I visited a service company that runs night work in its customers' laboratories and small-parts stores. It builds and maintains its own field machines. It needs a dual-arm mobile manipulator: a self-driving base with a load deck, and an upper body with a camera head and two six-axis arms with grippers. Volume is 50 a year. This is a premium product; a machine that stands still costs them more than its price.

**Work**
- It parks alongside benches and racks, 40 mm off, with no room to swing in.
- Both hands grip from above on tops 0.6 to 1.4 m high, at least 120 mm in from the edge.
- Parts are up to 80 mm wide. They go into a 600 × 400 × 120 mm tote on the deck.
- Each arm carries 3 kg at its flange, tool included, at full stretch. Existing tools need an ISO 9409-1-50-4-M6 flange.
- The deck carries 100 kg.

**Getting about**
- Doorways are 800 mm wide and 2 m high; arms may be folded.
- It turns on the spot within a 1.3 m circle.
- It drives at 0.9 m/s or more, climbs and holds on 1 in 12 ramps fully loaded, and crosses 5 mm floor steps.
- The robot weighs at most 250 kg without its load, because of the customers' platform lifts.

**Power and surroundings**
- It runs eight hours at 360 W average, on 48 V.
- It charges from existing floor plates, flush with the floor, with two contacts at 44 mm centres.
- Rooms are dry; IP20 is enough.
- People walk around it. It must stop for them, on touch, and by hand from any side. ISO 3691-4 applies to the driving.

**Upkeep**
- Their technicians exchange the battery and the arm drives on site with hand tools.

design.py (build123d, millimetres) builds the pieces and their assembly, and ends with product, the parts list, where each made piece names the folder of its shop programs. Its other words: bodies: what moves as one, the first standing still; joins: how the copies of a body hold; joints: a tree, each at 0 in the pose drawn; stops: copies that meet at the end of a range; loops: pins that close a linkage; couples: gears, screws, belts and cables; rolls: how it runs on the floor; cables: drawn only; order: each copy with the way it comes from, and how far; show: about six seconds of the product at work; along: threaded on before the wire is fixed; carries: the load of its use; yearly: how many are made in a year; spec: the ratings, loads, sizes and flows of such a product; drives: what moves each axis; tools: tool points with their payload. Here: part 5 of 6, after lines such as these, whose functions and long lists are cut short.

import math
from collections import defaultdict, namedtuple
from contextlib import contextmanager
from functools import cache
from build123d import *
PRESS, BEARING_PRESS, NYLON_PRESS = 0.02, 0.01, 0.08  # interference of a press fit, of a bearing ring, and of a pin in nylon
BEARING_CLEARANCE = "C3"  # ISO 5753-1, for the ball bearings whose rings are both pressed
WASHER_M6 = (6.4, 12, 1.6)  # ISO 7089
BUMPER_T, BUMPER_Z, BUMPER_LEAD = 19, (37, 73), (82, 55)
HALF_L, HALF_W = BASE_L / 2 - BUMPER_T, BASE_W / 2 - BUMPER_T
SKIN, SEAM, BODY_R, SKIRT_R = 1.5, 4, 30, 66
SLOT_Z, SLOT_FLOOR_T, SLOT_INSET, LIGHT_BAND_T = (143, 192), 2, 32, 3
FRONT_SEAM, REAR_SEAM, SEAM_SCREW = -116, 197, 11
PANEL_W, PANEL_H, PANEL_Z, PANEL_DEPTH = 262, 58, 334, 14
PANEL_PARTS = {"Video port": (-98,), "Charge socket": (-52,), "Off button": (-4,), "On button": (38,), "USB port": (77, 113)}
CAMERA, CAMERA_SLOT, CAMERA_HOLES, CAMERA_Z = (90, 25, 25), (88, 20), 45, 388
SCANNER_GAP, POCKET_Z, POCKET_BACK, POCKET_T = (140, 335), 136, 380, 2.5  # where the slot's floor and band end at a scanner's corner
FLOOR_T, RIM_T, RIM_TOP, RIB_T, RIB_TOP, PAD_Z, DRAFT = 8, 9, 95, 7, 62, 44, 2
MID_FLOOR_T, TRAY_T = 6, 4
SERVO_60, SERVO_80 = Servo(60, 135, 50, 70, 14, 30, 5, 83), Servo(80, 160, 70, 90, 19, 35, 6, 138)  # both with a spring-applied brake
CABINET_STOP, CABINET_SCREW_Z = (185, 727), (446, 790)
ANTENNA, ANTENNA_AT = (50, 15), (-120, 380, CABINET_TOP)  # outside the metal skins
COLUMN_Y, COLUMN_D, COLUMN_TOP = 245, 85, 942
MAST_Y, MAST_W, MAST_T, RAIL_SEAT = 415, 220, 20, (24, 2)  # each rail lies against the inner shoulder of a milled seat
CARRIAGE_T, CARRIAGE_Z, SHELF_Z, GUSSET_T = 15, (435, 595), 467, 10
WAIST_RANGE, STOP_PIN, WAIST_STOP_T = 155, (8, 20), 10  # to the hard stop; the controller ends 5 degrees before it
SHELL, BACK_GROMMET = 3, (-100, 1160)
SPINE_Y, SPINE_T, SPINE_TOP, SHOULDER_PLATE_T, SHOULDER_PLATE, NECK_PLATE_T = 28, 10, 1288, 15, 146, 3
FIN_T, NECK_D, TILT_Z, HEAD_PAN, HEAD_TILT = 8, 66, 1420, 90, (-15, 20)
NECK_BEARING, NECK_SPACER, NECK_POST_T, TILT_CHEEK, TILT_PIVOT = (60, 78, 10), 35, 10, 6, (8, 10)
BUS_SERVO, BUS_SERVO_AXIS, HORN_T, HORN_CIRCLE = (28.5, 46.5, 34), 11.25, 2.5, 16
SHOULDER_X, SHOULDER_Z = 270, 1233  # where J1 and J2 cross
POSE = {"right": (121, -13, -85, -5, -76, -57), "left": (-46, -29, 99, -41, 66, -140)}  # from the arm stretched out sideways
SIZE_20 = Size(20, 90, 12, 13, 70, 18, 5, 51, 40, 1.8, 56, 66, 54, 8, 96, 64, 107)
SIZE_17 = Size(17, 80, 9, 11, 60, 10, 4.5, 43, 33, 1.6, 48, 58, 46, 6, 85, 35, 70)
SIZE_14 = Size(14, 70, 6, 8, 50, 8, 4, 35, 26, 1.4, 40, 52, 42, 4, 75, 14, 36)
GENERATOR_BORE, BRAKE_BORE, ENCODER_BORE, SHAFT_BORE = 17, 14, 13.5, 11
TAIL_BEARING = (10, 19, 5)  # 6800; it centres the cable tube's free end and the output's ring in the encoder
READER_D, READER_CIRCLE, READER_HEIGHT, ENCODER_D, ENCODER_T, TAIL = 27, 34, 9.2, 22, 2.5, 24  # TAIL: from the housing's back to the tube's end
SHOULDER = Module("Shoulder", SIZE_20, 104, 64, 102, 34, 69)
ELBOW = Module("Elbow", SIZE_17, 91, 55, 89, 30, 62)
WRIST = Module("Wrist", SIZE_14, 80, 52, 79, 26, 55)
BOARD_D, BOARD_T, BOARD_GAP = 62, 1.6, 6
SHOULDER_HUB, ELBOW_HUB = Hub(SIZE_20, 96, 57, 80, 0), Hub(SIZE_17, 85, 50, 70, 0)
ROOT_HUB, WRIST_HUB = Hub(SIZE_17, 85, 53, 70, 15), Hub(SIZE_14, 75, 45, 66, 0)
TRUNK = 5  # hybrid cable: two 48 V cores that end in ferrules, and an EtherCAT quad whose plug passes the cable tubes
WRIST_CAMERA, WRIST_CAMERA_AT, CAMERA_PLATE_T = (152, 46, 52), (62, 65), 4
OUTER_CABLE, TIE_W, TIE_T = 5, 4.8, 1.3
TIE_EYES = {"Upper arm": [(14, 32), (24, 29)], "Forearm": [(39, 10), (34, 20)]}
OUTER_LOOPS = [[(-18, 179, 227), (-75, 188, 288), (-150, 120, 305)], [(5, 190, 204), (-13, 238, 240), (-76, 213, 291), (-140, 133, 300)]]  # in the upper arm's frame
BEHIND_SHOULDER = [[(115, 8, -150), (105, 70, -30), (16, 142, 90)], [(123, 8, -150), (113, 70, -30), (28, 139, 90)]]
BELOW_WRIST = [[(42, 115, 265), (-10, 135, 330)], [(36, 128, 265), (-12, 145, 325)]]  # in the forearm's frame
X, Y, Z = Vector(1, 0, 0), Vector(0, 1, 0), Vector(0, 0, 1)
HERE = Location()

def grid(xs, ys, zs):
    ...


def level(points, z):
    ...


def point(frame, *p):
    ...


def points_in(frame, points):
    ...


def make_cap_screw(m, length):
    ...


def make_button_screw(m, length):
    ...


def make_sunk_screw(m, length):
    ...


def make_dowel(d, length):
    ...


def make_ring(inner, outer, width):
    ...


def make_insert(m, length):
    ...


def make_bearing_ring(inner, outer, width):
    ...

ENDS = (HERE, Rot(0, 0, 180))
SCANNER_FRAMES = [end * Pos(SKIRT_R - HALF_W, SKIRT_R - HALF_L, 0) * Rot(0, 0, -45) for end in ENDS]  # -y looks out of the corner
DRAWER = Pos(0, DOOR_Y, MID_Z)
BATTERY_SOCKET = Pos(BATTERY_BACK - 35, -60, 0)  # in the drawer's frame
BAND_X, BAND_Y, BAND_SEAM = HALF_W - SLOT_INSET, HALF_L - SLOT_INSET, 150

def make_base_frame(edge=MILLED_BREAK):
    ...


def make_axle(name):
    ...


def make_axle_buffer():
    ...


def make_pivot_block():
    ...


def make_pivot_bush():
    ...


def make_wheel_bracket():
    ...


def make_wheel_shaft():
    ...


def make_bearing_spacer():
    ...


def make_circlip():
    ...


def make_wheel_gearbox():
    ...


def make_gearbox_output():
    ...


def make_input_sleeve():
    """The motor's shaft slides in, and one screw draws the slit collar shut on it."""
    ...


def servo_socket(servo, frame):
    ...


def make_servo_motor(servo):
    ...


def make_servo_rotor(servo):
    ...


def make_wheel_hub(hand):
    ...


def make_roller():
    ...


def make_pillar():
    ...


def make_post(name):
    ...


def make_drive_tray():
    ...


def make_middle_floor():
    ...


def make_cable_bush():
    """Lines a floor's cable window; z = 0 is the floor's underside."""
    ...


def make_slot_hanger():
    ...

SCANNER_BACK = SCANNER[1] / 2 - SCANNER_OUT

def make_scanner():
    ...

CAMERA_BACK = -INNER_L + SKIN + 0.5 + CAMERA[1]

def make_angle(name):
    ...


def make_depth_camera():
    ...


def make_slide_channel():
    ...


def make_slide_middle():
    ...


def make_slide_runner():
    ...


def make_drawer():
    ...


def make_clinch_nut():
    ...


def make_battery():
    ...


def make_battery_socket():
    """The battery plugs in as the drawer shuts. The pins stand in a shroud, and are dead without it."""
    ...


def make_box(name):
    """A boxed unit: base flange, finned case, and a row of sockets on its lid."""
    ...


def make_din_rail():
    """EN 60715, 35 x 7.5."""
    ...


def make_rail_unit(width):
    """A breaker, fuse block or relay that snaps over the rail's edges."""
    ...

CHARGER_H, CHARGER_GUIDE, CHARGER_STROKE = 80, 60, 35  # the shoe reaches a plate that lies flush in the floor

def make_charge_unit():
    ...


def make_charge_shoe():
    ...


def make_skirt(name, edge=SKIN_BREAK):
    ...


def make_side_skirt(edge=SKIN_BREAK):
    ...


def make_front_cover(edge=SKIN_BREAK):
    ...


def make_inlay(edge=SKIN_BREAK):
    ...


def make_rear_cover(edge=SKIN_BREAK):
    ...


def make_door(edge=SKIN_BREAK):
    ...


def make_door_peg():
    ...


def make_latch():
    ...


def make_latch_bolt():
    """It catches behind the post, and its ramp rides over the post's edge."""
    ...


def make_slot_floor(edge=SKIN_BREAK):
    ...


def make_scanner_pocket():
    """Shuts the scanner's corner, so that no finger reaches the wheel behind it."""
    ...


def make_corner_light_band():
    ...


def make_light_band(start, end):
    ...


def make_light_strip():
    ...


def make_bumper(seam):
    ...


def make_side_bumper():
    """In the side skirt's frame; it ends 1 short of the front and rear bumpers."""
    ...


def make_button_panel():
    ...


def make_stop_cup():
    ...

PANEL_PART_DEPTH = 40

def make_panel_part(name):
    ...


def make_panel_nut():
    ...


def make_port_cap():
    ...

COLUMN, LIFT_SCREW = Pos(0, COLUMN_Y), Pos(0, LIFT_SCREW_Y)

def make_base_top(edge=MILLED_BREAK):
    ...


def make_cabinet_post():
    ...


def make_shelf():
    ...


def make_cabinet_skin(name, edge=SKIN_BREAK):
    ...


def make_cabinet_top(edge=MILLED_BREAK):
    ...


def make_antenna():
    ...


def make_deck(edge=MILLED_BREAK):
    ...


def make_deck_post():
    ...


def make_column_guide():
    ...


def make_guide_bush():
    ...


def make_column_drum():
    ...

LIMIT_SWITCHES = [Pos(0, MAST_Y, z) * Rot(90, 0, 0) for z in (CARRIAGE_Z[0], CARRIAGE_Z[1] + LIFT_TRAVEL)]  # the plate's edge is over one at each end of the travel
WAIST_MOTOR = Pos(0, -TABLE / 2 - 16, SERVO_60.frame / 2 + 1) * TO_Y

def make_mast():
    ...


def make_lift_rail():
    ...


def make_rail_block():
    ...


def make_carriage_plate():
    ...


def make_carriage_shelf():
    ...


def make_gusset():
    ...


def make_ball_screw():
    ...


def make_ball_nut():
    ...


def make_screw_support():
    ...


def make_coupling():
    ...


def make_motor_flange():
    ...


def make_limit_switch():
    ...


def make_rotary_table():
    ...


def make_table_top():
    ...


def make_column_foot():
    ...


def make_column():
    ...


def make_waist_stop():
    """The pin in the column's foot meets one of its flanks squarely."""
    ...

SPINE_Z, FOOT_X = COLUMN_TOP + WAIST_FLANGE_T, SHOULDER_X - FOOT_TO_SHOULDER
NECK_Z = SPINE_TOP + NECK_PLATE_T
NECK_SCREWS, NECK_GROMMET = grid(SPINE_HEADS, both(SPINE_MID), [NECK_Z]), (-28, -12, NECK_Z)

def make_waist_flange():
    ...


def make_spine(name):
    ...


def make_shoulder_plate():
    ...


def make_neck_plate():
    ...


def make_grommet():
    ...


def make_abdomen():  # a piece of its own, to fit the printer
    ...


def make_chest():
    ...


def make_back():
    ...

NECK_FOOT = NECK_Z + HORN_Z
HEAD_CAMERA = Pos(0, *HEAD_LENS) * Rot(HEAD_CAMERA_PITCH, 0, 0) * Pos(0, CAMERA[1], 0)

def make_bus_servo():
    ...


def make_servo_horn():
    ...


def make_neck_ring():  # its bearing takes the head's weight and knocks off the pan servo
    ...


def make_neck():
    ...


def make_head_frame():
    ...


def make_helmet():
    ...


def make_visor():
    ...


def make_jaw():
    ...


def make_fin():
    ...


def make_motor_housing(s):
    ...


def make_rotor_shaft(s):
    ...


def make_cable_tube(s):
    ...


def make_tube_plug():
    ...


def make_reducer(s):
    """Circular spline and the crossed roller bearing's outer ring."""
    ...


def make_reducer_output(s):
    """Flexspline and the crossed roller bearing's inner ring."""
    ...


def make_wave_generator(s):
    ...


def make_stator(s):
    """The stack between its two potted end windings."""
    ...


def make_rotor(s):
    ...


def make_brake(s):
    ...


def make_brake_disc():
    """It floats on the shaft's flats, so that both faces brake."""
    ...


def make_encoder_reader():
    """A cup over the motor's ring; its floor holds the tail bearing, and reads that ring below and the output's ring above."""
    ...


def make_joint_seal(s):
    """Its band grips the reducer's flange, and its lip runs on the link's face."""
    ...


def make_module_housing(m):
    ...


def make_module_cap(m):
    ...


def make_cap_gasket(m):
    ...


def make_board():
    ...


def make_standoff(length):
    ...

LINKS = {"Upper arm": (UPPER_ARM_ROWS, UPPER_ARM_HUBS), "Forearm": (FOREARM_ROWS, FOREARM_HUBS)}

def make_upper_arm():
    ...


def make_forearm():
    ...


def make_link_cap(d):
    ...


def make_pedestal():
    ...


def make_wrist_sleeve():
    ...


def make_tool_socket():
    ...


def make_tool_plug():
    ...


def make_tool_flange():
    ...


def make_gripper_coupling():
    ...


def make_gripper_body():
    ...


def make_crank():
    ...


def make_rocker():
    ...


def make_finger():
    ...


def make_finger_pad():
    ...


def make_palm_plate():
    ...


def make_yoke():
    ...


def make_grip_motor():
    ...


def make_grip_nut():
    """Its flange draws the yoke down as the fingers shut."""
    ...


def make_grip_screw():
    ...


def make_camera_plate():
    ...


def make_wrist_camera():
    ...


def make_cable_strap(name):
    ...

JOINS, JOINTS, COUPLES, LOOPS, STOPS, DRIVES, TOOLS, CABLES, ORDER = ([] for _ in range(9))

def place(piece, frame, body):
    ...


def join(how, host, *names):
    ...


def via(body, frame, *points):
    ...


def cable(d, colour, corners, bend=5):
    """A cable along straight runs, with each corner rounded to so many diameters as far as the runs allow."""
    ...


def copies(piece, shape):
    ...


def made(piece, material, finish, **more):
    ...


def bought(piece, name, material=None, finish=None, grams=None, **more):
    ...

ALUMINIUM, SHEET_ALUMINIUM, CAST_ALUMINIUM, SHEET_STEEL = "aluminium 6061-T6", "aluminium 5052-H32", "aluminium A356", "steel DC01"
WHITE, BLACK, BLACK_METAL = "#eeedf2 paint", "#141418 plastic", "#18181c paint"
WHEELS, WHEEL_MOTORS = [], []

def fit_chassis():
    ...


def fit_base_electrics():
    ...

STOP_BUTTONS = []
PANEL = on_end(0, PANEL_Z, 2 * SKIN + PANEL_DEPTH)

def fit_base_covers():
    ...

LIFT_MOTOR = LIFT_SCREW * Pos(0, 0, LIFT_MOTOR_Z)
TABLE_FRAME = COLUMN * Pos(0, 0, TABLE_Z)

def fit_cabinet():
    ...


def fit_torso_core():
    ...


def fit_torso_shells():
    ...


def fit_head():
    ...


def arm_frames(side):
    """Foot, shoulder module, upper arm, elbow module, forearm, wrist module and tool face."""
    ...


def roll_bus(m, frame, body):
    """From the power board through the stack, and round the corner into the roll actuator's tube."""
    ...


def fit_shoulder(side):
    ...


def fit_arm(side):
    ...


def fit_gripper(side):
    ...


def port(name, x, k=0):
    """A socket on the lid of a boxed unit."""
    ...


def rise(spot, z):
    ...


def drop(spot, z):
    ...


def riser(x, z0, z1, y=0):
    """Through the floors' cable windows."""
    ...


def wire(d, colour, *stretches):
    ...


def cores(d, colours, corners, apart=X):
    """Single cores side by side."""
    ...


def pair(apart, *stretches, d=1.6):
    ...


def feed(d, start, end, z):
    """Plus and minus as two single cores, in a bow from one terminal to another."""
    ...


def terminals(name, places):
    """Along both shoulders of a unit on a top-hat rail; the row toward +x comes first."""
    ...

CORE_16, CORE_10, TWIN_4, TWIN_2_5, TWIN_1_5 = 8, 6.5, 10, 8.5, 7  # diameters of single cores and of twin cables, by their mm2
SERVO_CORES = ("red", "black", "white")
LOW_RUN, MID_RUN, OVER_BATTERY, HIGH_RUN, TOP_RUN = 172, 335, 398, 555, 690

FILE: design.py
def wire_base():
    (breaker_in,), (breaker_out,) = terminals("Breaker", [0])
    relay_in, relay_out = terminals("Safety relay", [5 * (k - 3.5) for k in range(8)])
    fuse_in, fuse_out = terminals("Fuse block", [17.5 * (k - 1.5) for k in range(4)])
    feed(CORE_16, point(DRAWER * BATTERY_SOCKET, 0, 0, 60), breaker_in, MID_RUN - 25)
    pair((X + Y).normalized(), rise(breaker_out, MID_RUN + 35), [(-235, -100, MID_RUN + 35)], drop(port("Power controller", 84), MID_RUN + 35), d=CORE_16)
    feed(CORE_16, port("Power controller", 52), port("Contactor", -16), MID_RUN)
    feed(CORE_16, port("Contactor", 16), port("Contactor", -16, 1), MID_RUN - 20)
    feed(CORE_10, port("Contactor", 15, 1), fuse_in[2], MID_RUN - 12)
    pair((X - Y).normalized(), rise(port("Contactor", 1, 1), MID_RUN + 25), riser(20, MID_RUN + 25, HIGH_RUN + 5), drop(port("Upper control box", -86), HIGH_RUN + 5), d=CORE_10)
    feed(CORE_10, port("Upper control box", -94), port("Brake chopper", -20), HIGH_RUN)
    for k in range(2):
        wire(3, "yellow", rise(relay_out[6 + k], MID_RUN - 35), drop(port("Contactor", -8, k), MID_RUN - 35))
    wire(3, "yellow", rise(relay_out[5], MID_RUN - 45), riser(70, MID_RUN - 45, LOW_RUN - 28), drop(port("Servo drive", -8), LOW_RUN - 28))
    wire(3, "yellow", rise(relay_out[4], MID_RUN + 45), riser(0, MID_RUN + 45, HIGH_RUN - 8, -14), drop(port("Upper control box", 14), HIGH_RUN - 8))
    for k, (carrier, motor) in enumerate(WHEEL_MOTORS[2:] + WHEEL_MOTORS[:2]):
        wire(TWIN_1_5, "red", rise(fuse_out[k], MID_RUN - 12), riser(28 + 8 * k, MID_RUN - 12, LOW_RUN, 10), drop(port("Servo drive", 34, k), LOW_RUN))
        socket = servo_socket(SERVO_60, motor)
        cable(7, "orange", via("base", HERE, *rise(port("Servo drive", 12, k), LOW_RUN + 10)) + via(carrier, HERE, *drop(socket, LOW_RUN + 10)))
        if k:
            wire(4, "green", rise(port("Servo drive", -18, k - 1), LOW_RUN - 20), drop(port("Servo drive", -34, k), LOW_RUN - 20))
            wire(3, "yellow", rise(port("Servo drive", 0, k - 1), LOW_RUN - 28), drop(port("Servo drive", -8, k), LOW_RUN - 28))
    wire(4, "green", rise(port("Computer", 20), MID_RUN - 30), riser(-20, MID_RUN - 30, LOW_RUN), drop(port("Servo drive", -34), LOW_RUN))
    wire(4, "green", rise(port("Servo drive", -18, 3), LOW_RUN - 10), riser(-10, LOW_RUN - 10, HIGH_RUN), drop(port("Upper control box", -62), HIGH_RUN))
    pair(X, rise((0, 0, PAD_Z + TRAY_T + CHARGER_H), LOW_RUN), riser(6, LOW_RUN, MID_RUN, -8), drop(port("Power controller", 34), MID_RUN), d=CORE_10)
    for k, colour in enumerate(("red", "brown")):  # 48 V there, 24 V back
        wire(TWIN_2_5, colour, rise(port("Power controller", 10 * k - 89), OVER_BATTERY), [(12 * k - 196, 100, OVER_BATTERY)], drop(port("Converter", 20 * k), OVER_BATTERY))
    wire(6, "brown", rise(port("Power controller", 63), MID_RUN + 20), riser(36, MID_RUN + 20, HIGH_RUN + 3, 9), drop(port("Upper control box", -73), HIGH_RUN + 3))
    pair(X, rise(port("Power controller", 22), OVER_BATTERY), [(130, 100, OVER_BATTERY)], drop(port("Sounder", 0), OVER_BATTERY))
    wire(5, "red", rise(port("Power controller", -10), MID_RUN - 30), drop(port("Computer", -82), MID_RUN - 30))
    wire(3, "red", rise(port("Power controller", 10), MID_RUN - 40), drop(relay_out[3], MID_RUN - 40))
    for k, (end, corner) in enumerate(zip(ENDS, SCANNER_FRAMES)):
        lane = [(95, -190, LOW_RUN)] * k
        for colour, x, window_x, terminal in (("grey", 0, -66, port("Computer", -40 + 10 * k)), ("yellow", -6, 22, relay_in[6 + k])):
            start = points_in(corner, [(x, SCANNER_BACK, 129), (x, SCANNER_BACK + 24, 129)]) + points_in(end, [(-120, -392 - x, 129), (-92 + x, -390 - x, LOW_RUN + x)])
            wire(4, colour, start, level(lane, LOW_RUN + x), riser(window_x + 8 * k, LOW_RUN + x, MID_RUN - 20, -12), drop(terminal, MID_RUN - 20))
        start = points_in(end, [(BUMPER_LEAD[0], -HALF_L, BUMPER_LEAD[1]), (BUMPER_LEAD[0], -400, BUMPER_LEAD[1]), (BUMPER_LEAD[0], -400, LOW_RUN - 12)])
        wire(3, "yellow", start, riser(-48 + 6 * k, LOW_RUN - 12, MID_RUN - 40), drop(relay_in[4 + k], MID_RUN - 40))
        start = points_in(end, [(BAND_X - LIGHT_BAND_T - 3, 0, SLOT_Z[1] - 10), (170, 0, SLOT_Z[1] - 10)])
        pair(Y, start, riser(-66 + 6 * k, SLOT_Z[1] - 10, MID_RUN - 40, 10), drop(port("Power controller", -56 + 8 * k), MID_RUN - 40))
        start = points_in(end, [(38, CAMERA_BACK, CAMERA_Z), (38, CAMERA_BACK + 25, CAMERA_Z)])
        wire(4, "blue", start, [(-75, 390, OVER_BATTERY)] * k, drop(port("Computer", 46 - 12 * k), OVER_BATTERY if k else CAMERA_Z))
    inputs = [("Computer", -66), ("Power controller", 0), ("Power controller", -38), ("Power controller", -70), ("Computer", 64), ("Computer", 80)]
    for x, (name, at) in zip([x for xs in PANEL_PARTS.values() for x in xs], inputs):
        wire(TWIN_4 if at == 0 else 4, "grey", points_in(PANEL, [(x, 0, -PANEL_PART_DEPTH), (x, 0, -PANEL_PART_DEPTH - 25)]), drop(port(name, at), PANEL_Z))
    lanes = ([(60, -236, CABINET_STOP[1]), (60, -236, 380)], [(-215, 380, TOP_RUN), (-215, -100, TOP_RUN), *riser(50, TOP_RUN, 370, -10)], [], [(-160, 300, OVER_BATTERY), (100, -200, OVER_BATTERY)])
    for button, lane, terminal in zip(STOP_BUTTONS, lanes, relay_in):
        start = points_in(button, [(0, 0, -PANEL_PART_DEPTH), (0, 0, -PANEL_PART_DEPTH - 20)])
        wire(4, "yellow", start, lane, drop(terminal, lane[-1][2] if lane else start[0].Z))
    for name, k, x, supply in (("Lift drive", 0, -24, TWIN_2_5), ("Servo drive", 4, -38, TWIN_1_5)):  # in front of the waist motor
        for n, (d, colour, start, end) in enumerate(((supply, "red", x, -30), (4, "green", x + 28, -12), (3, "yellow", x + 33, -2))):
            z = HIGH_RUN + 10 + 10 * n
            wire(d, colour, rise(port("Upper control box", start), z), [(-45, 5, z), (110, 5, z)], drop(port(name, end, k), z))
    wire(6, "grey", rise(port("Upper control box", -50), TOP_RUN), drop(port("Computer", -60, 1), TOP_RUN))
    wire(5, "grey", rise(port("Computer", 70, 1), TOP_RUN), drop(port("Wireless client", -30), TOP_RUN))
    wire(3, "black", rise(port("Wireless client", 40), TOP_RUN + 15), [(ANTENNA_AT[0], -100, TOP_RUN + 15)], drop(Vector(ANTENNA_AT) + Z * ANTENNA[1] / 2, TOP_RUN + 15))
    wire(4, "green", rise(port("Computer", 0), MID_RUN + 20), riser(-36, MID_RUN + 20, TOP_RUN, -10), drop(port("Computer", 40, 1), TOP_RUN))
    socket = servo_socket(SERVO_80, LIFT_MOTOR)
    wire(9, "orange", [socket, (185, socket.Y, socket.Z), (185, socket.Y, HIGH_RUN)], drop(port("Lift drive", 55), HIGH_RUN))
    for k, switch in enumerate(LIMIT_SWITCHES):
        start, z = point(switch, 0, 8 - 16 * k, 4), HIGH_RUN + 100 * k
        wire(3, "grey", rise(start, z), [(0, MAST_Y + 32, z), (150, MAST_Y + 32, z)], drop(port("Lift drive", 30 - 12 * k), z))


def up_the_column(x, y, at):
    """From the upper control box in a hanging loop, which takes up the lift's travel, through the waist to the column's top."""
    lane, low = -150 + x, 250
    fixed = via("base", HERE, *rise(port("Upper control box", at), HIGH_RUN), (lane, COLUMN_Y + y, HIGH_RUN), (lane, COLUMN_Y + y, low))
    return fixed + via("carriage", COLUMN, (x, y, low), (x, y, SHELF_Z)) + via("torso", COLUMN, (x, y, SPINE_Z + 30))


def wire_upper_body():
    socket = servo_socket(SERVO_60, TABLE_FRAME * WAIST_MOTOR)
    cable(7, "orange", via("base", HERE, *rise(port("Servo drive", 25, 4), 770), (95, socket.Y, 770)) + via("carriage", HERE, (95, socket.Y, socket.Z), socket), 8)
    for side, x, at in (("right", -11, 84), ("left", 11, 72)):
        cable(TRUNK, "black", up_the_column(x, 0, at) + via("torso", COLUMN, (x, 0, SHOULDER_Z)) + roll_bus(SHOULDER, arm_frames(side)[1], f"{side} shoulder")[::-1], 3.5)
    lane, pan_z, tilt_z = NECK_GROMMET[0], NECK_Z + 14, TILT_Z - 22
    cores(1.2, SERVO_CORES, up_the_column(0, -5, 60) + via("torso", COLUMN, (lane, -8.5, SPINE_TOP - 30), (lane, -8.5, pan_z), (-BUS_SERVO[0] / 2, -8.5, pan_z)), Y)
    cores(1.2, SERVO_CORES, via("torso", COLUMN, (2, -BUS_SERVO_AXIS, pan_z), (2, -21, pan_z)) + via("neck", COLUMN, (2, -21, NECK_FOOT + 10), (2, -23, tilt_z), (2, -BUS_SERVO[0] / 2, tilt_z)))
    behind, camera = points_in(HEAD_CAMERA, grid([-38], (14, 0), [0]))
    cable(3.5, "blue", up_the_column(0, -12, 48) + via("torso", COLUMN, (lane, -15.5, SPINE_TOP - 30), (lane, -15.5, NECK_Z + 8)) + via("neck", COLUMN, (-2.5, -19, NECK_FOOT - 7), (-2.5, -19, TILT_Z - 20)) + via("head", COLUMN, (-2.5, -19, behind.Z), (-14, -45, behind.Z), behind, camera))

    _, _, upper, _, fore, _, tool = arm_frames("right")
    straps = {}
    for name, frame in (("Upper arm", upper), ("Forearm", fore)):
        y, z, lean, *_ = LINKS[name][0][3]
        straps[name] = frame * Pos(0, y, z) * Rot(-lean, 0, 0)
        strap = place(f"{name} strap", straps[name], f"right {name.lower()}")
        ORDER.append({"put": [strap], "in_place": "tied"})
        join("tie", f"{name}-1", strap)
    for k, loop in enumerate(OUTER_LOOPS):
        x, end = BACK_GROMMET[0] + (k - 0.5) * (OUTER_CABLE + 0.5), WRIST_CAMERA_AT[0] - WRIST_CAMERA[0] / 2
        inside = up_the_column(6 * k - 3, 11, 36 - 12 * k) + via("torso", COLUMN, (0, 11, BACK_GROMMET[1] - 80), (x, 11, BACK_GROMMET[1] - 45), (x, 11, BACK_GROMMET[1]), (x, 105, BACK_GROMMET[1]))
        eyes = {name: via(f"right {name.lower()}", straps[name], *[(*TIE_EYES[name][k], z) for z in (-22, 0, 22)]) for name in straps}
        plug = via("right hand", tool, *[(end - out, WRIST_CAMERA_AT[1], -34 - 10 * k) for out in (30, 0)])
        cable(OUTER_CABLE, "black", inside + via("right upper arm", upper, *BEHIND_SHOULDER[k]) + eyes["Upper arm"] + via("right upper arm", upper, *loop) + eyes["Forearm"] + via("right forearm", fore, *BELOW_WRIST[k]) + plug, 14)


fit_chassis()
fit_base_electrics()
fit_cabinet()
fit_base_covers()
fit_torso_core()
for arm in POSE:
    fit_shoulder(arm)
fit_torso_shells()
fit_head()
for arm in POSE:
    fit_arm(arm)
    fit_gripper(arm)
wire_base()
wire_upper_body()

if __name__ == "__main__":
    assembly = Compound(children=[
        *copies("Base frame", make_base_frame()),  # Base frame
        *copies("Fixed axle", make_axle("Fixed axle")),  # Fixed axle
        *copies("Rocking axle", make_axle("Rocking axle")),  # Rocking axle
        *copies("Pivot block", make_pivot_block()),  # Pivot block
        *copies("Wheel bracket", make_wheel_bracket()),  # Wheel bracket
        *copies("Bearing spacer", make_bearing_spacer()),  # Bearing spacer
        *copies("Pillar", make_pillar()),  # Pillar
        *copies("Drive tray", make_drive_tray()),  # Drive tray
        *copies("Middle floor", make_middle_floor()),  # Middle floor
        *copies("Base post", make_post("Base post")),  # Base post
        *copies("Door post", make_post("Door post")),  # Door post
        *copies("Cable bush", make_cable_bush()),  # Cable bush
        *copies("Scanner pocket", make_scanner_pocket()),  # Scanner pocket
        *copies("Wheel shaft", make_wheel_shaft()),  # Wheel shaft
        *copies("Scanner bracket", make_angle("Scanner bracket")),  # Scanner bracket
        *copies("Camera bracket", make_angle("Camera bracket")),  # Camera bracket
        *copies("Drawer rail", make_angle("Drawer rail")),  # Drawer rail
        *copies("Drawer", make_drawer()),  # Drawer
        *copies("Front skirt", make_skirt("Front skirt")),  # Front skirt
        *copies("Rear skirt", make_skirt("Rear skirt")),  # Rear skirt
        *copies("Side skirt", make_side_skirt()),  # Side skirt
        *copies("Front cover", make_front_cover()),  # Front cover
        *copies("Inlay", make_inlay()),  # Inlay
        *copies("Rear cover", make_rear_cover()),  # Rear cover
        *copies("Door", make_door()),  # Door
        *copies("Slot floor", make_slot_floor()),  # Slot floor
        *copies("Corner light band", make_corner_light_band()),  # Corner light band
        *copies("Side light band", make_light_band(-BAND_SEAM, BAND_SEAM)),  # Side light band
        *copies("End light band", make_light_band(BAND_SEAM + SEAM, SCANNER_GAP[1])),  # End light band
        *copies("Button panel", make_button_panel()),  # Button panel
        *copies("Stop cup", make_stop_cup()),  # Stop cup
        *copies("Clinch nut", make_clinch_nut()),  # Clinch nut
        *copies("Door peg", make_door_peg()),  # Door peg
        *copies("Battery socket", make_battery_socket()),  # Battery socket
        *copies("Pivot bush", make_pivot_bush()),  # Pivot bush
        *copies("Axle buffer", make_axle_buffer()),  # Axle buffer
        *copies("Wheel bearing inner", make_bearing_ring(25, 32, 12)),  # Wheel bearing inner
        *copies("Wheel bearing outer", make_bearing_ring(32.6, 47, 12)),  # Wheel bearing outer
        *copies("Circlip", make_circlip()),  # Circlip
        *copies("Wheel gearbox", make_wheel_gearbox()),  # Wheel gearbox
        *copies("Gearbox output", make_gearbox_output()),  # Gearbox output
        *copies("Gearbox input", make_input_sleeve()),  # Gearbox input
        *copies("Servo motor", make_servo_motor(SERVO_60)),  # Servo motor
        *copies("Servo rotor", make_servo_rotor(SERVO_60)),  # Servo rotor
        *copies("Left-hand wheel", make_wheel_hub(-1)),  # Left-hand wheel
        *copies("Right-hand wheel", make_wheel_hub(1)),  # Right-hand wheel
        *copies("Roller", make_roller()),  # Roller
        *copies("Slot hanger", make_slot_hanger()),  # Slot hanger
        *copies("Scanner", make_scanner()),  # Scanner
        *copies("Depth camera", make_depth_camera()),  # Depth camera
        *copies("Slide channel", make_slide_channel()),  # Slide channel
        *copies("Slide middle", make_slide_middle()),  # Slide middle
        *copies("Slide runner", make_slide_runner()),  # Slide runner
        *copies("Battery", make_battery()),  # Battery
        *copies("Servo drive", make_box("Servo drive")),  # Servo drive
        *copies("Lift drive", make_box("Lift drive")),  # Lift drive
        *copies("Computer", make_box("Computer")),  # Computer
        *copies("Power controller", make_box("Power controller")),  # Power controller
        *copies("Contactor", make_box("Contactor")),  # Contactor
        *copies("Converter", make_box("Converter")),  # Converter
        *copies("Sounder", make_box("Sounder")),  # Sounder
        *copies("Upper control box", make_box("Upper control box")),  # Upper control box
        *copies("Wireless client", make_box("Wireless client")),  # Wireless client
        *copies("Brake chopper", make_box("Brake chopper")),  # Brake chopper
        *copies("Antenna", make_antenna()),  # Antenna
        *copies("DIN rail", make_din_rail()),  # DIN rail
        *copies("Breaker", make_rail_unit(36)),  # Breaker
        *copies("Fuse block", make_rail_unit(70)),  # Fuse block
        *copies("Safety relay", make_rail_unit(45)),  # Safety relay
        *copies("Charge unit", make_charge_unit()),  # Charge unit
        *copies("Charge shoe", make_charge_shoe()),  # Charge shoe
        *copies("Latch", make_latch()),  # Latch
        *copies("Latch bolt", make_latch_bolt()),  # Latch bolt
        *copies("Light strip", make_light_strip()),  # Light strip
        *copies("Front bumper", make_bumper(FRONT_SEAM)),  # Front bumper
        *copies("Rear bumper", make_bumper(-REAR_SEAM)),  # Rear bumper
        *copies("Side bumper", make_side_bumper()),  # Side bumper
        *copies("Stop button", make_panel_part("Stop button")),  # Stop button
        *copies("Video port", make_panel_part("Video port")),  # Video port
        *copies("Charge socket", make_panel_part("Charge socket")),  # Charge socket
        *copies("Off button", make_panel_part("Off button")),  # Off button
        *copies("On button", make_panel_part("On button")),  # On button
        *copies("USB port", make_panel_part("USB port")),  # USB port
        *copies("Panel nut", make_panel_nut()),  # Panel nut
        *copies("Port cap", make_port_cap()),  # Port cap
        *copies("Base top", make_base_top()),  # Base top
        *copies("Cabinet post", make_cabinet_post()),  # Cabinet post
        *copies("Shelf", make_shelf()),  # Shelf
        *copies("Mast", make_mast()),  # Mast
        *copies("Carriage plate", make_carriage_plate()),  # Carriage plate
        *copies("Carriage shelf", make_carriage_shelf()),  # Carriage shelf
        *copies("Gusset", make_gusset()),  # Gusset
        *copies("Motor flange", make_motor_flange()),  # Motor flange
        *copies("Waist stop", make_waist_stop()),  # Waist stop
        *copies("Column foot", make_column_foot()),  # Column foot
        *copies("Shoulder plate", make_shoulder_plate()),  # Shoulder plate
        *copies("Neck plate", make_neck_plate()),  # Neck plate
        *copies("Neck ring", make_neck_ring()),  # Neck ring
        *copies("Front spine", make_spine("Front spine")),  # Front spine
        *copies("Rear spine", make_spine("Rear spine")),  # Rear spine
        *copies("Front skin", make_cabinet_skin("Front skin")),  # Front skin
        *copies("Rear skin", make_cabinet_skin("Rear skin")),  # Rear skin
        *copies("Cabinet top", make_cabinet_top()),  # Cabinet top
        *copies("Deck", make_deck()),  # Deck
        *copies("Deck post", make_deck_post()),  # Deck post
        *copies("Column guide", make_column_guide()),  # Column guide
        *copies("Waist flange", make_waist_flange()),  # Waist flange
        *copies("Guide bush", make_guide_bush()),  # Guide bush
        *copies("Column", make_column()),  # Column
        *copies("Column drum", make_column_drum()),  # Column drum
        *copies("Abdomen", make_abdomen()),  # Abdomen
        *copies("Chest", make_chest()),  # Chest
        *copies("Back", make_back()),  # Back
        *copies("Neck", make_neck()),  # Neck
        *copies("Head frame", make_head_frame()),  # Head frame
        *copies("Helmet", make_helmet()),  # Helmet
        *copies("Jaw", make_jaw()),  # Jaw
        *copies("Visor", make_visor()),  # Visor
        *copies("Fin", make_fin()),  # Fin
        *copies("Neck bearing inner", make_bearing_ring(60, 68.7, 10)),  # Neck bearing inner
        *copies("Neck bearing outer", make_bearing_ring(69.3, 78, 10)),  # Neck bearing outer
        *copies("Neck spacer", make_ring(4.3, 8, NECK_SPACER)),  # Neck spacer
        *copies("Tilt pivot", make_ring(4.3, *TILT_PIVOT)),  # Tilt pivot
        *copies("Washer M6", make_ring(*WASHER_M6)),  # Washer M6
        *copies("Dowel 12x40", make_dowel(12, 40)),  # Dowel 12x40
        *copies("Grommet", make_grommet()),  # Grommet
        *copies("Lift rail", make_lift_rail()),  # Lift rail
        *copies("Rail block", make_rail_block()),  # Rail block
        *copies("Ball screw", make_ball_screw()),  # Ball screw
        *copies("Ball nut", make_ball_nut()),  # Ball nut
        *copies("Screw support", make_screw_support()),  # Screw support
        *copies("Support race", make_ring(12 - PRESS, 19, 34)),  # Support race
        *copies("Coupling", make_coupling()),  # Coupling
        *copies("Lift motor", make_servo_motor(SERVO_80)),  # Lift motor
        *copies("Lift rotor", make_servo_rotor(SERVO_80)),  # Lift rotor
        *copies("Limit switch", make_limit_switch()),  # Limit switch
        *copies("Rotary table", make_rotary_table()),  # Rotary table
        *copies("Table top", make_table_top()),  # Table top
        *copies("Table pinion", make_input_sleeve()),  # Table pinion
        *copies("Bus servo", make_bus_servo()),  # Bus servo
        *copies("Servo horn", make_servo_horn()),  # Servo horn
        *copies("Motor housing 20", make_motor_housing(SIZE_20)),  # Motor housing 20
        *copies("Rotor shaft 20", make_rotor_shaft(SIZE_20)),  # Rotor shaft 20
        *copies("Cable tube 20", make_cable_tube(SIZE_20)),  # Cable tube 20
        *copies("Reducer 20", make_reducer(SIZE_20)),  # Reducer 20
        *copies("Reducer output 20", make_reducer_output(SIZE_20)),  # Reducer output 20
        *copies("Wave generator 20", make_wave_generator(SIZE_20)),  # Wave generator 20
        *copies("Stator 20", make_stator(SIZE_20)),  # Stator 20
        *copies("Rotor 20", make_rotor(SIZE_20)),  # Rotor 20
        *copies("Brake 20", make_brake(SIZE_20)),  # Brake 20
        *copies("Brake disc 20", make_brake_disc()),  # Brake disc 20
        *copies("Joint seal 20", make_joint_seal(SIZE_20)),  # Joint seal 20
        *copies("Motor housing 17", make_motor_housing(SIZE_17)),  # Motor housing 17
        *copies("Rotor shaft 17", make_rotor_shaft(SIZE_17)),  # Rotor shaft 17
        *copies("Cable tube 17", make_cable_tube(SIZE_17)),  # Cable tube 17
        *copies("Reducer 17", make_reducer(SIZE_17)),  # Reducer 17
        *copies("Reducer output 17", make_reducer_output(SIZE_17)),  # Reducer output 17
        *copies("Wave generator 17", make_wave_generator(SIZE_17)),  # Wave generator 17
        *copies("Stator 17", make_stator(SIZE_17)),  # Stator 17
        *copies("Rotor 17", make_rotor(SIZE_17)),  # Rotor 17
        *copies("Brake 17", make_brake(SIZE_17)),  # Brake 17
        *copies("Brake disc 17", make_brake_disc()),  # Brake disc 17
        *copies("Joint seal 17", make_joint_seal(SIZE_17)),  # Joint seal 17
        *copies("Motor housing 14", make_motor_housing(SIZE_14)),  # Motor housing 14
        *copies("Rotor shaft 14", make_rotor_shaft(SIZE_14)),  # Rotor shaft 14
        *copies("Cable tube 14", make_cable_tube(SIZE_14)),  # Cable tube 14
        *copies("Reducer 14", make_reducer(SIZE_14)),  # Reducer 14
        *copies("Reducer output 14", make_reducer_output(SIZE_14)),  # Reducer output 14
        *copies("Wave generator 14", make_wave_generator(SIZE_14)),  # Wave generator 14
        *copies("Stator 14", make_stator(SIZE_14)),  # Stator 14
        *copies("Rotor 14", make_rotor(SIZE_14)),  # Rotor 14
        *copies("Brake 14", make_brake(SIZE_14)),  # Brake 14
        *copies("Brake disc 14", make_brake_disc()),  # Brake disc 14
        *copies("Joint seal 14", make_joint_seal(SIZE_14)),  # Joint seal 14
        *copies("Tube plug", make_tube_plug()),  # Tube plug
        *copies("Rotor bearing inner", make_bearing_ring(15, 17.9, 5)),  # Rotor bearing inner
        *copies("Rotor bearing outer", make_bearing_ring(18.4, 24, 5)),  # Rotor bearing outer
        *copies("Tail bearing inner", make_bearing_ring(10, 12.9, 5)),  # Tail bearing inner
        *copies("Tail bearing outer", make_bearing_ring(13.4, 19, 5)),  # Tail bearing outer
        *copies("Encoder reader", make_encoder_reader()),  # Encoder reader
        *copies("Motor encoder ring", make_ring(ENCODER_BORE, ENCODER_D, ENCODER_T)),  # Motor encoder ring
        *copies("Output encoder ring", make_ring(TAIL_BEARING[0], ENCODER_D, ENCODER_T)),  # Output encoder ring
        *copies("Shoulder housing", make_module_housing(SHOULDER)),  # Shoulder housing
        *copies("Shoulder cap", make_module_cap(SHOULDER)),  # Shoulder cap
        *copies("Shoulder gasket", make_cap_gasket(SHOULDER)),  # Shoulder gasket
        *copies("Elbow housing", make_module_housing(ELBOW)),  # Elbow housing
        *copies("Elbow cap", make_module_cap(ELBOW)),  # Elbow cap
        *copies("Elbow gasket", make_cap_gasket(ELBOW)),  # Elbow gasket
        *copies("Wrist housing", make_module_housing(WRIST)),  # Wrist housing
        *copies("Wrist cap", make_module_cap(WRIST)),  # Wrist cap
        *copies("Wrist gasket", make_cap_gasket(WRIST)),  # Wrist gasket
        *copies("Power board", make_board()),  # Power board
        *copies("Control board", make_board()),  # Control board
        *copies("Bus board", make_board()),  # Bus board
        *copies("Standoff M3x35", make_standoff(35)),  # Standoff M3x35
        *copies("Standoff M3x30", make_standoff(30)),  # Standoff M3x30
        *copies("Standoff M3x40", make_standoff(40)),  # Standoff M3x40
        *copies("Standoff M3x6", make_standoff(BOARD_GAP)),  # Standoff M3x6
        *copies("Upper arm", make_upper_arm()),  # Upper arm
        *copies("Forearm", make_forearm()),  # Forearm
        *copies("Link cap 80", make_link_cap(SHOULDER_HUB.cap)),  # Link cap 80
        *copies("Link cap 70", make_link_cap(ELBOW_HUB.cap)),  # Link cap 70
        *copies("Link cap 66", make_link_cap(WRIST_HUB.cap)),  # Link cap 66
        *copies("Pedestal", make_pedestal()),  # Pedestal
        *copies("Wrist sleeve", make_wrist_sleeve()),  # Wrist sleeve
        *copies("Tool flange", make_tool_flange()),  # Tool flange
        *copies("Tool socket", make_tool_socket()),  # Tool socket
        *copies("Tool plug", make_tool_plug()),  # Tool plug
        *copies("Gripper coupling", make_gripper_coupling()),  # Gripper coupling
        *copies("Crank", make_crank()),  # Crank
        *copies("Rocker", make_rocker()),  # Rocker
        *copies("Finger", make_finger()),  # Finger
        *copies("Yoke", make_yoke()),  # Yoke
        *copies("Gripper body", make_gripper_body()),  # Gripper body
        *copies("Finger pad", make_finger_pad()),  # Finger pad
        *copies("Palm plate", make_palm_plate()),  # Palm plate
        *copies("Camera plate", make_camera_plate()),  # Camera plate
        *copies("Grip motor", make_grip_motor()),  # Grip motor
        *copies("Grip screw", make_grip_screw()),  # Grip screw
        *copies("Grip nut", make_grip_nut()),  # Grip nut
        *copies("Dowel 4x32", make_dowel(4, 32)),  # Dowel 4x32
        *copies("Dowel 4x45", make_dowel(4, 45)),  # Dowel 4x45
        *copies("Wrist camera", make_wrist_camera()),  # Wrist camera
        *copies("Upper arm strap", make_cable_strap("Upper arm")),  # Upper arm strap
        *copies("Forearm strap", make_cable_strap("Forearm")),  # Forearm strap
        *copies("Button screw M4x6", make_button_screw(4, 6)),  # Button screw M4x6
        *copies("Button screw M4x10", make_button_screw(4, 10)),  # Button screw M4x10
        *copies("Cap screw M2x5", make_cap_screw(2, 5)),  # Cap screw M2x5
        *copies("Cap screw M2x6", make_cap_screw(2, 6)),  # Cap screw M2x6
        *copies("Cap screw M2x8", make_cap_screw(2, 8)),  # Cap screw M2x8
        *copies("Cap screw M2x10", make_cap_screw(2, 10)),  # Cap screw M2x10
        *copies("Cap screw M2.5x6", make_cap_screw(2.5, 6)),  # Cap screw M2.5x6
        *copies("Cap screw M2.5x14", make_cap_screw(2.5, 14)),  # Cap screw M2.5x14
        *copies("Cap screw M3x6", make_cap_screw(3, 6)),  # Cap screw M3x6
        *copies("Cap screw M3x8", make_cap_screw(3, 8)),  # Cap screw M3x8
        *copies("Cap screw M3x10", make_cap_screw(3, 10)),  # Cap screw M3x10
        *copies("Cap screw M3x12", make_cap_screw(3, 12)),  # Cap screw M3x12
        *copies("Cap screw M3x16", make_cap_screw(3, 16)),  # Cap screw M3x16
        *copies("Cap screw M4x6", make_cap_screw(4, 6)),  # Cap screw M4x6
        *copies("Cap screw M4x8", make_cap_screw(4, 8)),  # Cap screw M4x8
        *copies("Cap screw M4x10", make_cap_screw(4, 10)),  # Cap screw M4x10
        *copies("Cap screw M4x12", make_cap_screw(4, 12)),  # Cap screw M4x12
        *copies("Cap screw M4x14", make_cap_screw(4, 14)),  # Cap screw M4x14
        *copies("Cap screw M4x16", make_cap_screw(4, 16)),  # Cap screw M4x16
        *copies("Cap screw M4x20", make_cap_screw(4, 20)),  # Cap screw M4x20
        *copies("Cap screw M4x60", make_cap_screw(4, 60)),  # Cap screw M4x60
        *copies("Cap screw M5x16", make_cap_screw(5, 16)),  # Cap screw M5x16
        *copies("Cap screw M5x20", make_cap_screw(5, 20)),  # Cap screw M5x20
        *copies("Cap screw M5x25", make_cap_screw(5, 25)),  # Cap screw M5x25
        *copies("Cap screw M5x45", make_cap_screw(5, 45)),  # Cap screw M5x45
        *copies("Cap screw M6x16", make_cap_screw(6, 16)),  # Cap screw M6x16
        *copies("Cap screw M6x20", make_cap_screw(6, 20)),  # Cap screw M6x20
        *copies("Cap screw M6x25", make_cap_screw(6, 25)),  # Cap screw M6x25
        *copies("Cap screw M8x20", make_cap_screw(8, 20)),  # Cap screw M8x20
        *copies("Cap screw M8x25", make_cap_screw(8, 25)),  # Cap screw M8x25
        *copies("Cap screw M8x30", make_cap_screw(8, 30)),  # Cap screw M8x30
        *copies("Dowel 3x8", make_dowel(3, 8)),  # Dowel 3x8
        *copies("Dowel 6x12", make_dowel(6, 12)),  # Dowel 6x12
        *copies("Dowel 6x16", make_dowel(6, 16)),  # Dowel 6x16
        *copies("Dowel 8x20", make_dowel(*STOP_PIN)),  # Dowel 8x20
        *copies("Insert M3x6", make_insert(3, 6)),  # Insert M3x6
        *copies("Insert M4x8", make_insert(4, 8)),  # Insert M4x8
        *copies("Sunk screw M6x16", make_sunk_screw(6, 16)),  # Sunk screw M6x16
        *copies("Sunk screw M6x20", make_sunk_screw(6, 20)),  # Sunk screw M6x20
        *copies("Sunk screw M6x30", make_sunk_screw(6, 30)),  # Sunk screw M6x30
        *copies("Sunk screw M8x20", make_sunk_screw(8, 20)),  # Sunk screw M8x20
        *copies("Sunk screw M8x30", make_sunk_screw(8, 30)),  # Sunk screw M8x30
    ])

PICK = {"right": (91, -57, -77, -89, -91, 0), "left": (-91, 54, 83, -91, -91, -180)}
REACH = {f"{arm} J{k + 1}": PICK[arm][k] - POSE[arm][k] for arm in POSE for k in range(6)}

product = {
    "name": "Dual-arm mobile manipulator",
    "yearly": 50,
    "pieces": {
        **made("Base frame", CAST_ALUMINIUM, "aluminium"),
        **made("Fixed axle", ALUMINIUM, "aluminium"),
        **made("Rocking axle", ALUMINIUM, "aluminium"),
        **made("Pivot block", ALUMINIUM, "aluminium"),
        **made("Wheel bracket", ALUMINIUM, "aluminium"),
        **made("Bearing spacer", ALUMINIUM, "aluminium"),
        **made("Pillar", ALUMINIUM, "aluminium"),
        **made("Drive tray", ALUMINIUM, "aluminium"),
        **made("Middle floor", ALUMINIUM, "aluminium"),
        **made("Base post", ALUMINIUM, "aluminium"),
        **made("Door post", ALUMINIUM, "aluminium"),
        **made("Cable bush", "PA12", BLACK),
        **made("Scanner pocket", "PA12", WHITE),
        **made("Wheel shaft", "steel C45", "blackened steel"),
        **made("Scanner bracket", "aluminium 6063-T6", "aluminium"),
        **made("Camera bracket", "aluminium 6063-T6", "aluminium"),
        **made("Drawer rail", "aluminium 6063-T6", "aluminium"),
        **made("Drawer", SHEET_STEEL, "zinc steel"),
        **made("Front skirt", SHEET_STEEL, WHITE),
        **made("Rear skirt", SHEET_STEEL, WHITE),
        **made("Side skirt", SHEET_STEEL, WHITE),
        **made("Front cover", SHEET_STEEL, WHITE),
        **made("Inlay", SHEET_STEEL, WHITE),
        **made("Rear cover", SHEET_STEEL, WHITE),
        **made("Door", SHEET_STEEL, WHITE),
        **made("Slot floor", SHEET_STEEL, WHITE),
        **made("Corner light band", "acrylic", "#e4e4f2 plastic"),
        **made("Side light band", "acrylic", "#e4e4f2 plastic"),
        **made("End light band", "acrylic", "#e4e4f2 plastic"),
        **made("Button panel", "PA12", BLACK),
        **made("Stop cup", "PA12", WHITE),
        **made("Base top", ALUMINIUM, BLACK_METAL),
        **made("Cabinet post", ALUMINIUM, "aluminium"),
        **made("Shelf", ALUMINIUM, "aluminium"),
        **made("Mast", ALUMINIUM, "aluminium"),
        **made("Carriage plate", ALUMINIUM, "aluminium"),
        **made("Carriage shelf", ALUMINIUM, "aluminium"),
        **made("Gusset", ALUMINIUM, "aluminium"),
        **made("Motor flange", ALUMINIUM, "aluminium"),
        **made("Column foot", ALUMINIUM, "aluminium"),
        **made("Shoulder plate", ALUMINIUM, "aluminium"),
        **made("Neck plate", ALUMINIUM, "aluminium"),
        **made("Neck ring", ALUMINIUM, "aluminium"),
        **made("Front spine", ALUMINIUM, "aluminium"),
        **made("Rear spine", ALUMINIUM, "aluminium"),
        **made("Front skin", SHEET_ALUMINIUM, WHITE),
        **made("Rear skin", SHEET_ALUMINIUM, WHITE),
        **made("Cabinet top", ALUMINIUM, "#8c8c98 paint"),
        **made("Deck", ALUMINIUM, "aluminium"),
        **made("Deck post", "stainless steel 303", "stainless steel"),
        **made("Column guide", ALUMINIUM, WHITE),
        **made("Waist flange", ALUMINIUM, WHITE),
        **made("Guide bush", "acetal (POM)", "white plastic"),

        **made("Column", ALUMINIUM, "black anodised"),
        **made("Column drum", "PA12", WHITE),
        **made("Abdomen", "PA12", WHITE),
        **made("Chest", "PA12", WHITE),
        **made("Back", "PA12", WHITE),
        **made("Neck", "PA12", WHITE),
        **made("Head frame", "PA12", WHITE),
        **made("Helmet", "PA12", WHITE),
        **made("Jaw", "PA12", WHITE),
        **made("Visor", "PA12", BLACK),
        **made("Fin", "PA12", BLACK),
        **made("Motor housing 20", ALUMINIUM, "aluminium"),
        **made("Rotor shaft 20", "steel C45", "blackened steel"),
        **made("Cable tube 20", "stainless steel 304", "stainless steel"),
        **made("Motor housing 17", ALUMINIUM, "aluminium"),
        **made("Rotor shaft 17", "steel C45", "blackened steel"),
        **made("Cable tube 17", "stainless steel 304", "stainless steel"),
        **made("Motor housing 14", ALUMINIUM, "aluminium"),
        **made("Rotor shaft 14", "steel C45", "blackened steel"),
        **made("Cable tube 14", "stainless steel 304", "stainless steel"),
        **made("Tube plug", ALUMINIUM, "aluminium"),
        **made("Shoulder housing", CAST_ALUMINIUM, WHITE),
        **made("Shoulder cap", "PA12", BLACK),
        **made("Shoulder gasket", "foam", "black rubber"),
        **made("Elbow housing", CAST_ALUMINIUM, WHITE),
        **made("Elbow cap", "PA12", BLACK),
        **made("Elbow gasket", "foam", "black rubber"),
        **made("Wrist housing", CAST_ALUMINIUM, WHITE),
        **made("Wrist cap", "PA12", BLACK),
        **made("Wrist gasket", "foam", "black rubber"),
        **made("Power board", "FR4", "green plastic"),
        **made("Control board", "FR4", "green plastic"),
        **made("Bus board", "FR4", "green plastic"),
        **made("Upper arm", CAST_ALUMINIUM, WHITE),
        **made("Forearm", CAST_ALUMINIUM, WHITE),
        **made("Link cap 80", "PA12", BLACK),
        **made("Link cap 70", "PA12", BLACK),
        **made("Link cap 66", "PA12", BLACK),
        **made("Pedestal", ALUMINIUM, "aluminium"),
        **made("Wrist sleeve", ALUMINIUM, "polished aluminium"),
        **made("Tool flange", ALUMINIUM, "black anodised"),
        **made("Gripper coupling", ALUMINIUM, "black anodised"),
        **made("Crank", ALUMINIUM, "black anodised"),
        **made("Rocker", ALUMINIUM, "black anodised"),
        **made("Finger", ALUMINIUM, "black anodised"),
        **made("Yoke", ALUMINIUM, "black anodised"),
        **made("Gripper body", "PA12", BLACK),
        **made("Finger pad", "rubber NBR", "black rubber"),
        **made("Palm plate", SHEET_ALUMINIUM, "#d01828 paint"),
        **made("Camera plate", ALUMINIUM, "aluminium"),
        **made("Waist stop", ALUMINIUM, "aluminium"),
        **bought("Clinch nut", "CLINCH M4"),
        **bought("Door peg", "taper-nosed locating peg 8 x 18, tapped M4", "stainless steel", "stainless steel", 5),
        **bought("Battery socket", "drawer connector 75 A, two floating pins and a pilot pin, shrouded", "PBT", "black plastic", 90),
        **bought("Pivot bush", "wrapped plain bush with flange 12 x 14 x 17, flange 20 x 1", "bronze", "bronze", 6),
        **bought("Axle buffer", "rubber buffer 40 x 20 with a stud M8 x 6, 450 N/mm", "rubber NR", "black rubber", 45),
        **bought("Wheel bearing inner", "BEARING 6005", clearance=BEARING_CLEARANCE),
        **bought("Wheel bearing outer", "BEARING 6005", clearance=BEARING_CLEARANCE),
        **bought("Circlip", "external circlip DIN 471 25 x 1.2", "spring steel", "blackened steel", 2, flexible=True),
        **bought("Wheel gearbox", "right-angle planetary gearbox 60, 30 to 1, 40 N m", "steel and aluminium", "grey steel", 1150),
        **bought("Gearbox output", "right-angle planetary gearbox 60, 30 to 1, 40 N m", "steel", "bright steel", 500),
        **bought("Gearbox input", "right-angle planetary gearbox 60, 30 to 1, 40 N m", "steel", "bright steel", 60),
        **bought("Servo motor", "servo motor 60, 48 V 200 W 5.7 A, 0.64 N m, 3000 rpm, with 0.7 N m brake and multi-turn absolute encoder", "aluminium, steel and copper", "black paint", 1150),
        **bought("Servo rotor", "servo motor 60, 48 V 200 W 5.7 A, 0.64 N m, 3000 rpm, with 0.7 N m brake and multi-turn absolute encoder", "steel", "bright steel", 400),
        **bought("Left-hand wheel", "mecanum wheel 203 x 76, twelve rollers, 150 kg", "steel and aluminium", "zinc steel", 1750),
        **bought("Right-hand wheel", "mecanum wheel 203 x 76, twelve rollers, 150 kg", "steel and aluminium", "zinc steel", 1750),
        **bought("Roller", "mecanum wheel 203 x 76, twelve rollers, 150 kg", "polyurethane on a steel core", "dark grey plastic", 110),
        **bought("Slot hanger", "hexagon standoff M4 x 49, male and female", "steel", "zinc steel", 15),
        **bought("Scanner", "safety laser scanner 270 deg with two OSSD outputs, 24 V 4 W", "plastic and aluminium", "#3a384c plastic", 250),
        **bought("Depth camera", "depth camera 90 x 25 x 25, USB 5 V 2 W", "aluminium and glass", BLACK, 72),
        **bought("Slide channel", "ball-bearing drawer slide 45 x 500, full extension, locks shut and open, 45 kg", "steel", "zinc steel", 268),
        **bought("Slide middle", "ball-bearing drawer slide 45 x 500, full extension, locks shut and open, 45 kg", "steel", "zinc steel", 253),
        **bought("Slide runner", "ball-bearing drawer slide 45 x 500, full extension, locks shut and open, 45 kg", "steel", "zinc steel", 203),
        **bought("Battery", "lithium battery 48 V 75 Ah, nickel-based cells, 13 in series, with protection, fuse and thermistor; finger-safe socket with a pilot contact", "cells in a steel case", "#2c3e66 paint", 29000),
        **bought("Servo drive", "EtherCAT servo drive 48 V 10 A, 20 A peak, brake output, safe stop input", "electronics in a case", "black paint", 350),
        **bought("Lift drive", "EtherCAT servo drive 48 V 20 A, 60 A peak, brake output, safe stop input", "electronics in a case", "black paint", 800),
        **bought("Computer", "fanless industrial computer 24 V 60 W", "electronics in a case", "dark grey paint", 2400),
        **bought("Power controller", "power controller 48 V 60 A with fused outputs and charge inputs", "electronics in a case", "aluminium", 1500),
        **bought("Contactor", "two-pole DC contactor 100 A, coil 24 V", "electronics in a case", "black plastic", 420),
        **bought("Converter", "DC converter 48 V to 24 V 20 A", "electronics in a case", "aluminium", 1000),
        **bought("Sounder", "warning sounder 24 V 2 W", "electronics in a case", "black plastic", 120),
        **bought("Upper control box", "upper control box 48 V, fused outputs, EtherCAT junction and camera hub", "electronics in a case", "grey paint", 3000),
        **bought("Wireless client", "wireless client 24 V 6 W", "electronics in a case", "blue paint", 350),
        **bought("Brake chopper", "brake chopper for 48 V, cuts in at 56 V, with its 2 ohm resistor for 2 kJ", "electronics in a case", "aluminium", 400),
        **bought("Antenna", "puck antenna 2.4 and 5 GHz, 50 x 15, self-adhesive, with coaxial lead", "ASA", "black plastic", 40),
        **bought("DIN rail", "top-hat rail 35 x 7.5 x 130", "steel", "zinc steel", 45),
        **bought("Breaker", "DC circuit breaker and main switch 63 A, two poles", "PA6", "light grey plastic", 240),
        **bought("Fuse block", "fused distribution block 58 V 63 A, four ways with 16 A fuses and a common return", "PA6", "light grey plastic", 220),
        **bought("Safety relay", "configurable safety relay 24 V, eight two-channel inputs, four outputs with delay", "PA6", "yellow plastic", 260),
        **bought("Charge unit", "lifting charge contact unit 48 V 40 A, linear actuator 24 V, stroke 35", "steel and plastic", "grey paint", 1400),
        **bought("Charge shoe", "lifting charge contact unit 48 V 40 A, linear actuator 24 V, stroke 35", "copper on plastic", "copper", 350),
        **bought("Latch", "flush slam latch 54 x 44, sprung bolt", "PA6", "#3c3438 plastic", 30),
        **bought("Latch bolt", "flush slam latch 54 x 44, sprung bolt", "zinc", "zinc steel", 16),
        **bought("Light strip", "LED strip 24 V 3 W, 300 long, self-adhesive", "PC", "white plastic", 12),
        **bought("Front bumper", "safety edge 36 x 19, 1270 long, self-adhesive, normally closed, with a plug at one end", "rubber EPDM", "black rubber", 650),
        **bought("Rear bumper", "safety edge 36 x 19, 1110 long, self-adhesive, normally closed, with a plug at one end", "rubber EPDM", "black rubber", 570),
        **bought("Side bumper", "safety edge 36 x 19, 291 long, self-adhesive, normally closed, with a socket at one end", "rubber EPDM", "black rubber", 150),
        **bought("Stop button", "compact emergency stop switch 22 mm, head 40, two NC", "PA6", "#d0141e plastic", 45),
        **bought("Video port", "HDMI panel socket 22 mm with cap", "PA6", "#1c56b0 plastic", 30),
        **bought("Charge socket", "charge socket 48 V 30 A, 22 mm, with cap", "PA6", "black plastic", 45),
        **bought("Off button", "push button 22 mm, red, 24 V", "PA6", "#e61e32 plastic", 25),
        **bought("On button", "push button 22 mm, green, lit, 24 V", "PA6", "#22d2a0 plastic", 25),
        **bought("USB port", "USB panel socket 22 mm", "PA6", "nickel", 25),
        **bought("Panel nut", "panel nut M22 x 1.5", "brass", "nickel", 10),
        **bought("Port cap", "tethered dust cap for a 22 mm socket", "TPE", "#1c64b8 plastic", 7),
        **bought("Neck bearing inner", "thin section bearing 60 x 78 x 10, four-point contact", "bearing steel", "ground steel", 49),
        **bought("Neck bearing outer", "thin section bearing 60 x 78 x 10, four-point contact", "bearing steel", "ground steel", 55),
        **bought("Neck spacer", "aluminium round spacer M4 x 35, plain, outside 8", "aluminium", "aluminium", 3.4),
        **bought("Tilt pivot", "aluminium round spacer M4 x 10, plain, outside 8", "aluminium", "aluminium", 1),
        **bought("Washer M6", "ISO7089 M6"),
        **bought("Dowel 12x40", "hardened dowel pin 12 m6 x 40, steel, ISO 8734", "hardened steel", "bright steel", 35),
        **bought("Grommet", "push-in grommet for a 20 mm hole, bore 15, 3 mm panel", "rubber", "black rubber", 2.2, flexible=True),
        **bought("Lift rail", "profile rail guide 20 x 370, tapped from below, two blocks", "steel", "bright steel", 820),
        **bought("Rail block", "profile rail guide 20 x 370, tapped from below, two blocks", "steel", "grey steel", 300),
        **bought("Ball screw", "ball screw 16 x 5 x 337 with flanged nut", "steel", "bright steel", 450),
        **bought("Ball nut", "ball screw 16 x 5 x 337 with flanged nut", "steel", "grey steel", 200),
        **bought("Screw support", "fixed bearing unit FK12 with lock nut", "steel", "blackened steel", 200),
        **bought("Support race", "fixed bearing unit FK12 with lock nut", "steel", "bright steel", 40),
        **bought("Coupling", "disc coupling 40 x 38, bores 19 and 10, 8 N m", "aluminium", "aluminium", 100),
        **bought("Lift motor", "servo motor 80, 48 V 750 W 19 A, 2.4 N m, with brake and encoder", "aluminium, steel and copper", "black paint", 2700),
        **bought("Lift rotor", "servo motor 80, 48 V 750 W 19 A, 2.4 N m, with brake and encoder", "steel", "bright steel", 900),
        **bought("Limit switch", "inductive proximity sensor 24 V, 4 mm on all metals", "PBT", "orange plastic", 12),
        **bought("Rotary table", "hollow rotary table 130, hypoid gearbox 50 to 1, crossed roller bearing for 200 N m", "aluminium and steel", "black paint", 1700),
        **bought("Table top", "hollow rotary table 130, hypoid gearbox 50 to 1, crossed roller bearing for 200 N m", "steel", "bright steel", 1500),
        **bought("Table pinion", "hollow rotary table 130, hypoid gearbox 50 to 1, crossed roller bearing for 200 N m", "steel", "bright steel", 60),
        **bought("Bus servo", "bus servo 24 V, 4 N m stall, with encoder", "aluminium and plastic", "black plastic", 78),
        **bought("Servo horn", "bus servo 24 V, 4 N m stall, with encoder", "aluminium", "aluminium", 4),
        **bought("Reducer 20", "strain wave reducer unit, high-torque hat type, size 20, 100 to 1, 107 N m peak, crossed roller output", "alloy steel", "grey steel", 315),
        **bought("Reducer output 20", "strain wave reducer unit, high-torque hat type, size 20, 100 to 1, 107 N m peak, crossed roller output", "bearing steel", "bright steel", 310),
        **bought("Wave generator 20", "strain wave reducer unit, high-torque hat type, size 20, 100 to 1, 107 N m peak, crossed roller output", "bearing steel", "bright steel", 185),
        **bought("Stator 20", "frameless servo motor 48 V, 70 x 18, bore 40, 1.25 N m, wound for 3000 rpm", "laminated steel and copper", "copper", 330),
        **bought("Rotor 20", "frameless servo motor 48 V, 70 x 18, bore 40, 1.25 N m, wound for 3000 rpm", "steel with magnets", "nickel", 112),
        **bought("Brake 20", "thin spring-applied brake 56 x 12, 1.3 N m, 24 V 5 W, bore 14", "steel", "blackened steel", 175),
        **bought("Brake disc 20", "thin spring-applied brake 56 x 12, 1.3 N m, 24 V 5 W, bore 14", "steel", "grey steel", 15),
        **bought("Joint seal 20", "axial lip seal, bore 90", "rubber NBR", "black rubber", 9),
        **bought("Reducer 17", "strain wave reducer unit, high-torque hat type, size 17, 100 to 1, 70 N m peak, crossed roller output", "alloy steel", "grey steel", 240),
        **bought("Reducer output 17", "strain wave reducer unit, high-torque hat type, size 17, 100 to 1, 70 N m peak, crossed roller output", "bearing steel", "bright steel", 222),
        **bought("Wave generator 17", "strain wave reducer unit, high-torque hat type, size 17, 100 to 1, 70 N m peak, crossed roller output", "bearing steel", "bright steel", 108),
        **bought("Stator 17", "frameless servo motor 48 V, 60 x 10, bore 33, 0.5 N m", "laminated steel and copper", "copper", 138),
        **bought("Rotor 17", "frameless servo motor 48 V, 60 x 10, bore 33, 0.5 N m", "steel with magnets", "nickel", 54),
        **bought("Brake 17", "thin spring-applied brake 48 x 12, 0.7 N m, 24 V 5 W, bore 14", "steel", "blackened steel", 120),
        **bought("Brake disc 17", "thin spring-applied brake 48 x 12, 0.7 N m, 24 V 5 W, bore 14", "steel", "grey steel", 15),
        **bought("Joint seal 17", "axial lip seal, bore 80", "rubber NBR", "black rubber", 7),
        **bought("Reducer 14", "strain wave reducer unit, high-torque hat type, size 14, 100 to 1, 36 N m peak, crossed roller output", "alloy steel", "grey steel", 165),
        **bought("Reducer output 14", "strain wave reducer unit, high-torque hat type, size 14, 100 to 1, 36 N m peak, crossed roller output", "bearing steel", "bright steel", 180),
        **bought("Wave generator 14", "strain wave reducer unit, high-torque hat type, size 14, 100 to 1, 36 N m peak, crossed roller output", "bearing steel", "bright steel", 55),
        **bought("Stator 14", "frameless servo motor 48 V, 50 x 8, bore 26, 0.25 N m", "laminated steel and copper", "copper", 83),
        **bought("Rotor 14", "frameless servo motor 48 V, 50 x 8, bore 26, 0.25 N m", "steel with magnets", "nickel", 33),
        **bought("Brake 14", "thin spring-applied brake 40 x 12, 0.35 N m, 24 V 5 W, bore 14", "steel", "blackened steel", 85),
        **bought("Brake disc 14", "thin spring-applied brake 40 x 12, 0.35 N m, 24 V 5 W, bore 14", "steel", "grey steel", 15),
        **bought("Joint seal 14", "axial lip seal, bore 70", "rubber NBR", "black rubber", 6),
        **bought("Rotor bearing inner", "BEARING 6802", clearance=BEARING_CLEARANCE),
        **bought("Rotor bearing outer", "BEARING 6802", clearance=BEARING_CLEARANCE),
        **bought("Tail bearing inner", "BEARING 6800", clearance=BEARING_CLEARANCE),
        **bought("Tail bearing outer", "BEARING 6800", clearance=BEARING_CLEARANCE),
        **bought("Encoder reader", "dual magnetic ring encoder 5 V, absolute 19 bit", "aluminium and glass-epoxy", "aluminium", 7),
        **bought("Motor encoder ring", "dual magnetic ring encoder 5 V, absolute 19 bit", "steel", "grey steel", 4),
        **bought("Output encoder ring", "dual magnetic ring encoder 5 V, absolute 19 bit", "steel", "grey steel", 5),
        **bought("Standoff M3x35", "slim hexagon standoff M3 x 35, male and female", "brass", "brass", 6),
        **bought("Standoff M3x30", "slim hexagon standoff M3 x 30, male and female", "brass", "brass", 5),
        **bought("Standoff M3x40", "slim hexagon standoff M3 x 40, male and female", "brass", "brass", 6),
        **bought("Standoff M3x6", "slim hexagon standoff M3 x 6, male and female", "brass", "brass", 1),
        **bought("Tool socket", "round panel socket M8, six poles, 60 V 1.5 A, with lead", "brass", "nickel", 6),
